We keep meeting people who sew, knit or mend away from home and carry full-size scissors, or nail clippers, because nothing better fits a pocket. I'd like us to make a pair of folding scissors for them. Folded, it should fit in 65 x 30 x 7 mm and weigh less than 20 g. Open, it should feel like real scissors: at least 90 mm long, with 25 mm or more of cutting edge, and room for a thumb and a finger up to 18 mm thick. Right-handed only is fine.

It has to cut thread, cloth and paper cleanly right up to the points. People squeeze with about 30 N in normal work and 50 N at the hardest, anywhere along the edge, and that shouldn't leave anything bent or loose. Nothing may start to fold up when someone opens the blades for the next cut. Folded, the points have to be covered so they can't prick a leg or snag a lining, and it should stay folded in a pocket. It will live with sweaty hands and damp bags, so no rust, and nothing that flakes off onto white fabric.

Plan on 100,000 pairs a year. I want the factory cost, assembled, at 4 dollars or less, so please question every extra piece and every extra operation. How it folds, what it's made of and who makes it are up to you.

# The design

**Ninety millimetres into sixty-five**

A rigid pair 90 mm long can't fit a 65 mm pocket, cap or no cap, so the handles have to move. I consider two ways. Handles that slide along the blades need at least 25 mm of travel, and a catch at each end of it, because cutting doesn't push a slide towards either end. Handles that hinge need only one stop each if they swing outwards and back to open: the squeeze of a cut then presses each handle harder onto its stop. I choose hinges, with no locks.

I put each hinge 18.8 mm behind the pivot and 5.2 mm off the centre line. The points end up 32 mm ahead of the pivot, so a folded handle must reach about 51 mm forward of its hinge to cover them. A handle 52.7 mm long does that. Unfolded, the scissors are 103 mm long. Folded, they run from the hinge ears to the ring ends, 56.8 mm. The ring centres lie 57 mm from the pivot, so 30 N at the rings gives about 30 x 57 / 32 = 53 N at the points.

**One blade and one handle, each used twice**

With four dollars a pair, I don't want to pay for separate left and right tooling. I make the lower half the upper half turned over, so one set of blade tools and one of handle tools each make 200,000 pieces a year. I want both tangs, and so both handles, centred on the plane where the blades meet. Each blade therefore steps down 0.65 mm behind the pivot, which centres its 1.5 mm tang on that plane. The two tangs then butt edge to edge behind the pivot, and that is the closing stop. The points overlap by about half a millimetre. Seen from above with the points away, the upper half has its point on the left and its ring on the right, which is the right-handed way.

**A handle that is also a sheath**

The hard squeeze sizes the handle. At the neck just behind the hinge, 50 N acts on a lever of 32 mm: 1,600 N mm. A flat bar of 1.5 mm strip, 4.7 mm deep, has a modulus of 1.5 x 4.7² / 6 = 5.5 mm³ and would see 290 MPa, more than soft stainless strip is sure to stand. It would also leave the points bare from the side.

I press a narrow channel from 1.0 mm strip instead. At the same depth its modulus is about 7.9 mm³, so it sees 203 MPa. In 0.8 mm strip it would have 6.3 mm³ and see 254 MPa, with almost nothing spare against a yield of at least 260. The channel also gives two ears to straddle the tang, a back whose end is the stop, and a curved wall round the ring that shields the points.

Folded, one ring must pass above the blades and one below. The channel widens from the ears to the ring, and the wall opposite the ring steps in, so that the other handle's ring nests there with 0.5 mm of play. Half the thickness is half a tang, 0.75, plus 0.1 clearance, 1.0 ear, 0.5 play and 1.0 ring: 3.35 mm, or 6.7 mm in all. The backs butt end to end beyond the points. A small nib on the bow gives the thumbnail a hold.

The ring opening is 20 x 24.6 mm. The opposite rim stands back from it, so fingers bear on the ring.

**The stop and its reserve**

The end of the channel's back lands on a shoulder of the tang, about 4.4 mm from the hinge. At 50 N the stop takes 50 x 37.7 / 4.4 = 428 N on about 1.55 mm², or 276 MPa. That may bed in. I splay each handle 1.5 degrees, so with the blades shut the backs stand 2.6 mm apart at the rings. The stop can lose 0.15 mm before the backs touch and keep the blades from closing.

**Friction in the right order**

Opening the blades pulls the handles in their folding direction. The pull has a lever of 56.5 mm about the pivot and 37.7 mm about the hinge, so a hinge must hold more than two thirds of the pivot's friction. I set the pivot at 30 N mm, which asks for 20, and the hinges at 60.

Spring washers could give this friction, but they are extra pieces to buy and fit. I let the steel be the spring. The handle is pressed with a 1.7 mm slot and slides freely onto the tang; forming the hinge rivet bends the ears in until their rims grip. I estimate 65 N on each ear. With friction of 0.15 at 3.1 mm radius, two ears give 60 N mm.

The blades are sprung the same way. Each is bowed 0.08 mm from behind the pivot to the point, and the pivot rivet draws the pair 0.1 mm together, which presses the edges against each other. My estimate is 10 N near the pivot, falling to 1 N near the points.

**Steel and processes**

Plated mild steel could flake and adds an operation, so everything is stainless.

- **Blades:** 420, which hardens to about 53 HRC. They are pierced and blanked from soft 1.5 mm strip, stepped and bowed in one die, hardened, ground in two clampings and polished. Grinding takes 0.1 mm off the inner face and leaves the tang at strip thickness. The edge is a 60 degree wedge.
- **Handles:** 430, which forms well and needs no hardening. They are blanked, pressed over a thin punch, trimmed, pierced and tumbled. The steps in the walls run along the punch's stroke so that it can leave. The holes are pierced after forming, because holes cut in the flat would pull out of line.
- **Rivets:** 304 wire, cold-headed, with 1.95 mm shanks in 2.0 mm holes at the hinges and a 3.0 mm shank in 3.05 mm holes at the pivot. With the work 6 mm out, the hardest squeeze puts about 520 N on the pivot. On the 3.0 mm² of a hinge shank that would be 174 MPa, and annealed 304 yields in shear near 120, so I accept a second wire size and larger heads. A screw at the pivot would need a thread and something to lock it.

All seven pieces are made from strip and wire; none is bought finished.

**Assembly**

Lay two blades together, put the pivot rivet in from below and spin its end over until the blades turn at 30 N mm. Slide on each handle from behind, put in its hinge rivet from above and form the tail until the handle turns at 60 N mm. Forming to a torque, not to a length, takes up the scatter of pressed parts. Then check the stops and the fold, and cut slack thread at the tip.

**Check against the brief**

- **Folded size:** met, 57 x 27 x 6.7 mm against 65 x 30 x 7.
- **Mass:** met as modelled, about 19 g against 20. The hold and the larger landing named below, and the strip's tolerance, have to fit in the last gram.
- **Open length:** met, 103 mm against 90.
- **Cutting edge:** met, 28.5 mm against 25. I expect the first 2 mm to carry no pressure, which leaves over 26.
- **Finger room:** met, 20 mm at the narrowest for 18 mm fingers.
- **Right-handed:** met.
- **Clean cut to the points:** to be tested, as the pressure there is light.
- **30 N squeeze:** met by calculation, with 122 MPa at the handle neck and 166 MPa at the stop, where the strip yields at 260 or more. The pivot rivet sees about 312 / 7.1 = 44 MPa in shear, of the 120 it can take, with the work 6 mm from the pivot. Any nearer, the blades are over 60 degrees open and push the work forward.
- **50 N squeeze:** not fully met. The stop, at 276 MPa against a yield of at least 260, may bed in, which the splay allows for. Before release it needs a landing of over 428 / 260 = 1.65 mm², still to be worked out. The rest holds by calculation. The handle neck sees 203 MPa. The pivot rivet, with the work 6 mm out, carries about 520 N on 7.1 mm², or 73 MPa. The hinge rivets see only 72 MPa, so both kinds stay under 120, and the hardened tangs can carry their 600 MPa (2,200 N mm on 3.7 mm³), as 420 this hard yields above 1,300.
- **Handles stay out when the blades open:** met as set, 60 N mm against 20. Wear of 0.01 mm on each ear would bring a hinge down to that 20, and 0.015 mm would free it, so it is to be tested. If the ears wear that far, they must be made springier. Ears of 0.8 mm strip would stand twice that, as 1.0 mm strip is 1.25³ = 2 times as stiff. There is 0.05 mm left under each head, so a tap on the rivet tightens it again.
- **Points covered:** met with both handles folded. The points lie about 1 mm under the ring bands, inside the end walls. One handle folded alone swings 4.7 degrees further and stops on the other blade's back, clear of the points.
- **Stays folded in a pocket:** not met. There is no latch, only friction worth 60 / 37.7 = 1.6 N at the ring. A key can push harder than that, and one handle out bares the points, which can then go into a leg. Before release the folded handles need a positive hold, still to be worked out and tried. The model still lacks this hold and the larger stop landing.
- **Rust and flaking:** nothing is coated, so nothing can flake; rust is to be tested with sweat and damp.
- **Cost:** not costed. The like halves, the plain rivets, the missing springs and the uncoated steel all serve it; the thicker handle strip and the second wire size add to it, and the hold for the folded handles may. Tools, steel, each operation and assembly still have to be priced at 100,000 pairs a year and added up against the 4 dollars before release.

design.py (build123d, millimetres) builds the pieces and their assembly, and ends with product, the parts list, where each made piece names the folder of its shop programs. Its other words: bodies: what moves as one, the first standing still; joins: how the copies of a body hold; joints: a tree, each at 0 in the pose drawn; after: joints that move first; holds_by: the pair that keeps a setting, or hand, or load; stops: copies that meet at the end of a range; order: each copy with the way it comes from, and how far; show: about six seconds of the product at work; stands: false if it is held, hung or bolted down; set: formed after fitting; yearly: how many are made in a year; spec: the ratings, loads, sizes and flows of such a product.

FILE: design.py
"""Folding pocket scissors: two like blades, two like channel handles, and three rivets."""
from math import asin, atan2, cos, degrees, hypot, radians, tan

from build123d import *


# Blade: pivot at the origin, point toward +y, inner face on z = 0. Outlines are corners (x, y, radius).
BLADE_T = 1.5  # strip
FACE_STOCK = 0.1  # ground off the inner face
PAD_T = BLADE_T - FACE_STOCK
PAD_X, PAD_Y = 4.3, 3.6  # half width and front end of the pivot pad
HOLE_D = 2.0  # hinge rivets
PIVOT_HOLE_D = 3.05
HINGE_X, HINGE_Y = 5.2, -18.8
EYE_R = 3.2  # end of the tang
STOP_Y = 1.5  # from the hinge to where the handle's back lands on the tang's shoulder
SPLAY = 1.5  # of each handle: shut, the backs stand 2.6 apart at the rings, for play and wear at the stops
SHOULDER = [(x, HINGE_Y + STOP_Y + (x - HINGE_X) * tan(radians(SPLAY)), r) for x, r in ((0, 0.2), (2.3, 0.8))]
HEEL_Y, HEEL_ANGLE = -13.4, 34  # the heel of one blade closes along the step of the other
STEP_GAP, STEP_ANGLE, STEP_R = 0.2, 40, 0.5  # a coined step centres the tang on the shear plane
STEP_FROM = STEP_GAP - HEEL_Y * cos(radians(HEEL_ANGLE))  # from the pivot, square to the step
STEP_TO = STEP_FROM + (BLADE_T / 2 - FACE_STOCK) / tan(radians(STEP_ANGLE))
POINT = (0.2, 32.4, 0.1)
RIDE_Y, BOW = -10, 0.08  # the set, unloaded: one arc from ride to point; the edges bear with 10 N, falling to 1 near the point
EDGE = [(3.3, PAD_Y, 0), (2.3, 16, 400), POINT]
BACK = [POINT, (-3.8, 18.5, 45), (-PAD_X, 0, 200)]
TANG = [
    (-PAD_X, HEEL_Y + PAD_X * tan(radians(HEEL_ANGLE)), 0.8), (0, HEEL_Y, 0.8),  # heel
    *SHOULDER,  # the closing stop runs from the heel to the shoulder
    (HINGE_X - EYE_R, HINGE_Y - EYE_R, 3), (HINGE_X + EYE_R, HINGE_Y - EYE_R, 3), (HINGE_X + EYE_R, -17.6, 2),  # eye
    (7.5, -16.7, 0.8), (7.3, -15.6, 0.5),  # horn
    (PAD_X, -13.6, 4), (PAD_X, 2.8, 1.5),  # neck and side of the pad
]
BLADE_OUTLINE = EDGE + BACK[1:] + TANG
BLADE_HOLES = [(0, 0, PIVOT_HOLE_D), (HINGE_X, HINGE_Y, HOLE_D)]  # x, y, diameter
BEVELS = [  # line, height on the line, angle
    (EDGE, 0.45, 9),  # outer face
    (EDGE, 0, 60),  # cutting edge
    (BACK + [(-PAD_X, HEEL_Y, 0)], 0.5, 60),  # back
    ([(PAD_X, -12.3, 0), (PAD_X, PAD_Y, 0)], 0.8, 28),  # side of the pad
    ([(-PAD_X, -15.5, 0), (PAD_X, -15.5, 0)], 0.9, 6),  # the pad falls toward its heel
]

# Handle: hinge at the origin, back toward -x, ring toward -y on the upper wall
SHEET_T = 1.0  # strip
BACK_X, LENGTH = 4.9, 52.7
BACK_R = 1.6  # outer corners of the channel
BOW_R = 14.5  # the back curves round the ring
EAR_R = 3.4
NIB_X, NIB_Y, NIB_R, NIB_H, NIB_EDGE_R = 4.4, -49, 3, 2.8, 1.2  # a nib for the thumbnail, embossed in the bow
RING_X, RING_Y = 8.5, -36.8
RING_A, RING_B, RING_W = 10, 12.3, 3  # half axes of the opening, and width of the band
CROTCH_R = 0.8  # where the ring leaves the shank
RIM_SETBACK, RIM_SHIFT = 0.8, 0.5  # the lower wall's rim stands back from the opening, most at its far end
RING_PLAY = 0.5  # between one ring and the other handle's rim when folded
EAR_PLAY = 0.1  # as pressed, each ear clears the tang by this
EAR_Z = BLADE_T / 2 + EAR_PLAY + SHEET_T  # outer face of ears and rim
RING_Z = EAR_Z + RING_PLAY + SHEET_T  # outer face of the ring
NECK, BEND_ANGLE = (-0.2, -5.7), 21  # the rivet bends each ear in, on a line from the neck to the stop
EAR_BEND = Plane(NECK, x_dir=(1, 0, 0), z_dir=(0, 1, 0)).rotated((0, 0, BEND_ANGLE))
EAR_ARM = EAR_BEND.to_local_coords(Vector()).X  # from that line to the rivet
EAR_PINCH = 0.015  # each ear's rim then springs on the tang with 65 N, and is drawn into it
EAR_SLOPE = (EAR_PLAY + EAR_PINCH) / (EAR_ARM + EAR_R)
STROKE = 60  # from x to the stroke of the forming punch
FLARE_FROM, FLARE_TO, FLARE_R = 4.5, 8.5, 5  # the channel widens behind the ears; measured across the stroke
NEST_X, NEST_Y, NEST_R = -0.9, -25.1, 13  # a step in the lower wall, in which the other ring nests
NEST_ANGLE, CREST_R, FOOT_R = 45, 1.6, 0.5
NEST = [  # the step runs out into the back along the stroke, so that the punch can leave
    (60, 10, 0), (NEST_X, NEST_Y, NEST_R), (NEST_X - 40 / tan(radians(STROKE)), NEST_Y - 40, 0), (60, NEST_Y - 40, 0),
]
SWING = degrees(atan2(RING_X, -RING_Y) - asin(HINGE_X / hypot(RING_X, RING_Y)))
FOLD = 180 - SWING - SPLAY  # brings the ring onto the centre line, where the two handles butt
FOLD_STOP = FOLD + 4.7  # one handle alone: the corner of its rim lands on the other blade's back, clear of the points
RING_AT = Location((RING_X, RING_Y), SWING)
RIM_AT = RING_AT * Pos(0, -RIM_SHIFT)
END_Y = -LENGTH - 1
END_X = RING_X + (RING_Y - END_Y) * tan(radians(SWING))  # folded, the two backs butt on the ring's long axis
WALL_EDGE = [
    (-BACK_X - 1, STOP_Y, 0), (-3.3, STOP_Y, 0.8),  # stop
    (-1.9, EAR_R, 3), (EAR_R, EAR_R, EAR_R), (EAR_R, -2.9, 5),  # ear
    (*NECK, 0.8), (1.1, -25.5, 0), (1.9, -28.5, 0),  # shank
]
RIM_END = [(RING_X, RING_Y, 0), (END_X, END_Y, 0)]
CHANNEL_OUTLINE = WALL_EDGE + RIM_END + [(-BACK_X - 1, END_Y, 0)]

# Rivets, as set. Each swells in its holes, and is formed radially to a torque: the pivot to 30 N mm, the hinges to 60
SHANK_D, PIVOT_SHANK_D = HOLE_D - 0.05, PIVOT_HOLE_D - 0.05
DOME_D, DOME_H = 3.0, 1.0
TAIL_D, TAIL_H = 3.2, 0.5
PIVOT_HEAD_D, PIVOT_HEAD_H = 4.4, 0.6
PIVOT_END_D, PIVOT_END_H = 3.7, 0.4
HEAD_EDGE_R = 0.25
PIVOT_DRAW = 0.1  # the heads spring the bowed blades together by this, and are drawn into them
PIVOT_SEAT = PAD_T + 4 * BOW * -RIDE_Y * POINT[1] / (POINT[1] - RIDE_Y) ** 2 - PIVOT_DRAW / 2  # where the heads bear
HINGE_SEAT = EAR_Z - EAR_ARM * EAR_SLOPE

OPEN, WIDEST = 18, 139  # between the blades: as drawn, and where each one's back meets the other's step


def path(corners, close=False):
    """A wire through corners (x, y, radius)."""
    points, radii = [c[:2] for c in corners], [c[2] for c in (corners if close else corners[1:-1])]
    with BuildLine() as line:
        if radii:
            FilletPolyline(points, radius=radii, close=close)
        else:
            Line(points)
    return line.wire()


def outline(corners):
    return Face(path(corners, close=True))


def bow(z):
    """The sliver by which a face at height z is arched."""
    with BuildPart() as sliver:
        with BuildSketch(Plane.YZ):
            with BuildLine():
                arc = SagittaArc((RIDE_Y, z), (POINT[1], z), BOW)
                Line(arc @ 1, arc @ 0)
            make_face()
        extrude(amount=PAD_X + 0.4, both=True)
    return sliver.part


def formed_strip():
    """The strip as the die leaves it: bowed, and stepped down to the tang."""
    half, lag = BLADE_T / 2, BLADE_T * tan(radians(STEP_ANGLE / 2))
    section = [
        (-50, -FACE_STOCK, 0), (STEP_FROM, -FACE_STOCK, STEP_R), (STEP_TO, -half, STEP_R + BLADE_T), (50, -half, 0),
        (50, half, 0), (STEP_TO + lag, half, STEP_R), (STEP_FROM + lag, PAD_T, STEP_R + BLADE_T), (-50, PAD_T, 0),
    ]
    with BuildPart() as strip:
        with BuildSketch(Plane.XZ.rotated((0, 0, HEEL_ANGLE - 90))):
            add(outline(section))
        extrude(amount=50, both=True)
        add(bow(PAD_T))
        add(bow(-FACE_STOCK), mode=Mode.SUBTRACT)
    return strip.part


def wheel_cut(corners, z, angle):
    """What a wheel takes off along a line: the metal on its left rises from z at the angle."""
    line, slope, past = path(corners), tan(radians(angle)), 0.2
    with BuildPart() as cut:
        with BuildSketch(Plane(line @ 0, x_dir=Vector(0, 0, 1).cross(line % 0), z_dir=line % 0)):
            Polygon((-past, z - past * slope), ((BLADE_T - z) / slope, BLADE_T), (-past, BLADE_T), align=None)
        sweep(path=line)
    return cut.part


def make_blade():
    with BuildPart() as blade:
        with BuildSketch():
            add(outline(BLADE_OUTLINE))
            for x, y, d in BLADE_HOLES:
                with Locations((x, y)):
                    Circle(d / 2, mode=Mode.SUBTRACT)
        extrude(amount=BLADE_T, both=True)
        add(formed_strip(), mode=Mode.INTERSECT)
        # The inner face is ground up to the step, along the bow
        with BuildSketch(Plane.XY.rotated((0, 0, HEEL_ANGLE))):
            with Locations((0, -STEP_FROM)):
                Rectangle(80, 50, align=(Align.CENTER, Align.MIN))
        extrude(amount=-BLADE_T, mode=Mode.SUBTRACT)
        add(bow(0), mode=Mode.SUBTRACT)
        for bevel in BEVELS:
            add(wheel_cut(*bevel), mode=Mode.SUBTRACT)
    return blade.part


def channel_form(inset, closed=False):
    """The handle's outside (inset 0) or inside (inset one sheet), running on past the trimmed edges."""
    ear, ring, back, end = EAR_Z - inset, RING_Z - inset, inset - BACK_X, inset - LENGTH
    flare = [(-40, ear, 0), (FLARE_FROM, ear, FLARE_R), (FLARE_TO, ring, FLARE_R), (80, ring, 0)]
    with BuildPart() as form:
        # Back and bow
        with BuildSketch():
            add(outline([(back, 25, 0), (back, end, BOW_R - inset), (40, end, 0), (40, 25, 0)]))
        extrude(amount=RING_Z + 1, both=True)
        # Both walls flare from the ears to the ring
        with BuildSketch(Plane.XZ.rotated((0, 0, STROKE - 90))):
            add(outline([(x, -z, r) for x, z, r in flare] + flare[::-1]))
        extrude(amount=80, both=True, mode=Mode.INTERSECT)
        # Nest
        with BuildSketch(Plane.XY.offset(-ear)):
            add(outline(NEST))
            if inset:
                offset(amount=inset * tan(radians(NEST_ANGLE / 2)), kind=Kind.INTERSECTION)
        extrude(amount=-RING_Z, taper=NEST_ANGLE - 90, mode=Mode.SUBTRACT)
        ramp = form.faces().filter_by(lambda f: abs(f.normal_at().Z + cos(radians(NEST_ANGLE))) < 0.01)
        crest, *_, foot = ramp.edges().group_by(Axis.Z)
        fillet(crest, CREST_R - inset)
        fillet(foot, FOOT_R + inset)
        # Corners of the channel
        spine = form.faces().filter_by(lambda f: f.normal_at().X + f.normal_at().Y < -0.9)
        fillet([e for e in spine.edges() if abs(e.tangent_at().Z) < 0.99], BACK_R - inset)
        # Nib
        with Locations((NIB_X, NIB_Y, RING_Z - NIB_H / 2)):
            nib = Cylinder(NIB_R - inset, NIB_H - 2 * inset, mode=Mode.PRIVATE)
        add(nib.fillet(NIB_EDGE_R - inset, nib.edges().filter_by(GeomType.CIRCLE)))
        # Ears, as the rivet bends them in
        if closed:
            with BuildSketch(EAR_BEND.offset(-1)):
                Polygon((0, ear), (8, ear - 8 * EAR_SLOPE), (8, RING_Z + 1), (0, RING_Z + 1), align=None)
                mirror(about=Plane.XZ)
            extrude(amount=12, mode=Mode.SUBTRACT)
    return form.part


def make_handle(closed=True):
    """With its ears closed on the tang, or open as pressed."""
    with BuildPart() as handle:
        # Ears, shank and rim
        with BuildSketch():
            add(outline(CHANNEL_OUTLINE))
            with Locations(RIM_AT):
                Ellipse(RING_A + RIM_SETBACK, RING_B + RIM_SETBACK, mode=Mode.SUBTRACT)
        extrude(amount=RING_Z + 1, both=True)
        # The upper wall runs on into the ring
        with BuildSketch(Plane.XY.offset(RING_Z - SHEET_T)) as ring_wall:
            add(outline(CHANNEL_OUTLINE))
            with Locations(RING_AT):
                Ellipse(RING_A + RING_W, RING_B + RING_W)
                Ellipse(RING_A, RING_B, mode=Mode.SUBTRACT)
            fillet(ring_wall.vertices().sort_by_distance((0, RING_Y + RING_B + RING_W))[0], CROTCH_R)
        extrude(amount=SHEET_T + 1)
        add(channel_form(0, closed), mode=Mode.INTERSECT)
        add(channel_form(SHEET_T, closed), mode=Mode.SUBTRACT)
        Hole(HOLE_D / 2)
    return handle.part


def flat_head(d, h, seat):
    """Half the section of a flat head, from the axis to its seat; h is negative below the seat."""
    return path([(0, seat + h, 0), (d / 2, seat + h, HEAD_EDGE_R), (d / 2, seat, 0)])


def dome_head():
    return Edge.make_tangent_arc((0, HINGE_SEAT + DOME_H), (1, 0), (DOME_D / 2, HINGE_SEAT))


def rivet(shank_d, upper, lower):
    """A shank between two heads."""
    top, bottom = upper @ 1, lower @ 1
    with BuildPart() as body:
        with BuildSketch(Plane.XZ):
            with BuildLine():
                add([upper, lower])
                Polyline(top, (shank_d / 2, top.Y), (shank_d / 2, bottom.Y), bottom)
                Line(upper @ 0, lower @ 0)
            make_face()
        revolve(axis=Axis.Z)
    return body.part


def make_hinge_rivet():
    return rivet(SHANK_D, dome_head(), flat_head(TAIL_D, -TAIL_H, -HINGE_SEAT))


def make_pivot_rivet():
    end, head = flat_head(PIVOT_END_D, PIVOT_END_H, PIVOT_SEAT), flat_head(PIVOT_HEAD_D, -PIVOT_HEAD_H, -PIVOT_SEAT)
    return rivet(PIVOT_SHANK_D, end, head)


# The scissors lie flat; the lower half is the upper one turned over
UPPER = Location((0, 0, RING_Z), (0, 0, OPEN / 2))
LOWER = Rot(0, 0, -OPEN) * UPPER * Rot(0, 180, 0)
HINGE = Location((HINGE_X, HINGE_Y), SPLAY)
LEFT, RIGHT = (LOWER * HINGE).position, (UPPER * HINGE).position

if __name__ == "__main__":
    blade, handle, hinge_rivet = make_blade(), make_handle(), make_hinge_rivet()
    assembly = Compound(children=[
        LOWER * blade,  # Blade-1
        UPPER * blade,  # Blade-2
        UPPER * make_pivot_rivet(),  # Pivot rivet-1
        LOWER * HINGE * handle,  # Handle-1
        UPPER * HINGE * handle,  # Handle-2
        Pos(LEFT) * hinge_rivet,  # Hinge rivet-1
        Pos(RIGHT) * hinge_rivet,  # Hinge rivet-2
    ])

product = {
    "name": "Folding pocket scissors",
    "yearly": 100000,
    "pieces": {
        "Blade": {"folder": "blade", "material": "stainless steel 420", "finish": "stainless steel"},
        "Handle": {"folder": "handle", "material": "stainless steel 430", "finish": "stainless steel", "set": True},
        "Pivot rivet": {"folder": "pivot_rivet", "material": "stainless steel 304", "finish": "stainless steel", "set": True},
        "Hinge rivet": {"folder": "hinge_rivet", "material": "stainless steel 304", "finish": "stainless steel", "set": True},
    },
    "bodies": {
        "lower blade": ["Blade-1"],
        "upper blade": ["Blade-2", "Pivot rivet-1"],
        "left handle": ["Handle-1", "Hinge rivet-1"],
        "right handle": ["Handle-2", "Hinge rivet-2"],
    },
    "joins": [["Pivot rivet-1", "Blade-2", "stake"], ["Hinge rivet-1", "Handle-1", "stake"], ["Hinge rivet-2", "Handle-2", "stake"]],
    "joints": [
        {"name": "cut", "type": "hinge", "on": "lower blade", "moves": "upper blade", "at": UPPER.position, "axis": [0, 0, 1],
         "range": [-OPEN, WIDEST - OPEN], "holds_by": ["Blade-2", "Blade-1"]},
        {"name": "fold left", "type": "hinge", "on": "lower blade", "moves": "left handle", "at": LEFT, "axis": [0, 0, -1],
         "range": [0, FOLD_STOP], "after": {"cut": -OPEN}, "holds_by": ["Handle-1", "Blade-1"]},
        {"name": "fold right", "type": "hinge", "on": "upper blade", "moves": "right handle", "at": RIGHT, "axis": [0, 0, 1],
         "range": [0, FOLD_STOP], "after": {"cut": -OPEN}, "holds_by": ["Handle-2", "Blade-2"]},
    ],
    "stops": [
        {"joint": "cut", "at": -OPEN, "between": ["Blade-2", "Blade-1"]},
        {"joint": "fold left", "at": 0, "between": ["Handle-1", "Blade-1"]},
        {"joint": "fold right", "at": 0, "between": ["Handle-2", "Blade-2"]},
        {"joint": "fold left", "at": FOLD_STOP, "between": ["Handle-1", "Blade-2"]},
        {"joint": "fold right", "at": FOLD_STOP, "between": ["Handle-2", "Blade-1"]},
    ],
    "order": [
        {"put": ["Blade-1"]},
        {"put": ["Blade-2"], "from": [0, 0, 1], "travel": 10},
        {"put": ["Pivot rivet-1"], "from": [0, 0, -1], "travel": 10},
        {"put": ["Handle-1"], "from": -Plane(LOWER).y_dir, "travel": 15},
        {"put": ["Handle-2"], "from": -Plane(UPPER).y_dir, "travel": 15},
        {"put": ["Hinge rivet-1", "Hinge rivet-2"], "from": [0, 0, 1], "travel": 10},
    ],
    "stands": False,  # held in the hand
    "spec": {
        "size": [73, 100, 6.7], "grams": 19,
        "loads": [  # a hard squeeze of thumb and finger
            {"on": copy, "newtons": 50, "way": -Plane(half).x_dir, "at": (half * HINGE * RING_AT * Pos(-RING_A, 0)).position}
            for copy, half in (("Handle-1", LOWER), ("Handle-2", UPPER))
        ],
    },
    "show": [
        {"move": {"cut": 25}, "seconds": 0.6},
        {"move": {"cut": -OPEN}, "seconds": 0.6},
        {"move": {"cut": 15}, "seconds": 0.5},
        {"move": {"cut": -OPEN}, "seconds": 0.5},
        {"move": {"fold left": FOLD, "fold right": FOLD}, "seconds": 1.8},
        {"move": {"fold left": FOLD, "fold right": FOLD}, "seconds": 0.5},
        {"move": {"fold left": 0, "fold right": 0}, "seconds": 1.4},
        {"move": {"cut": 0}, "seconds": 0.4},
    ],
}
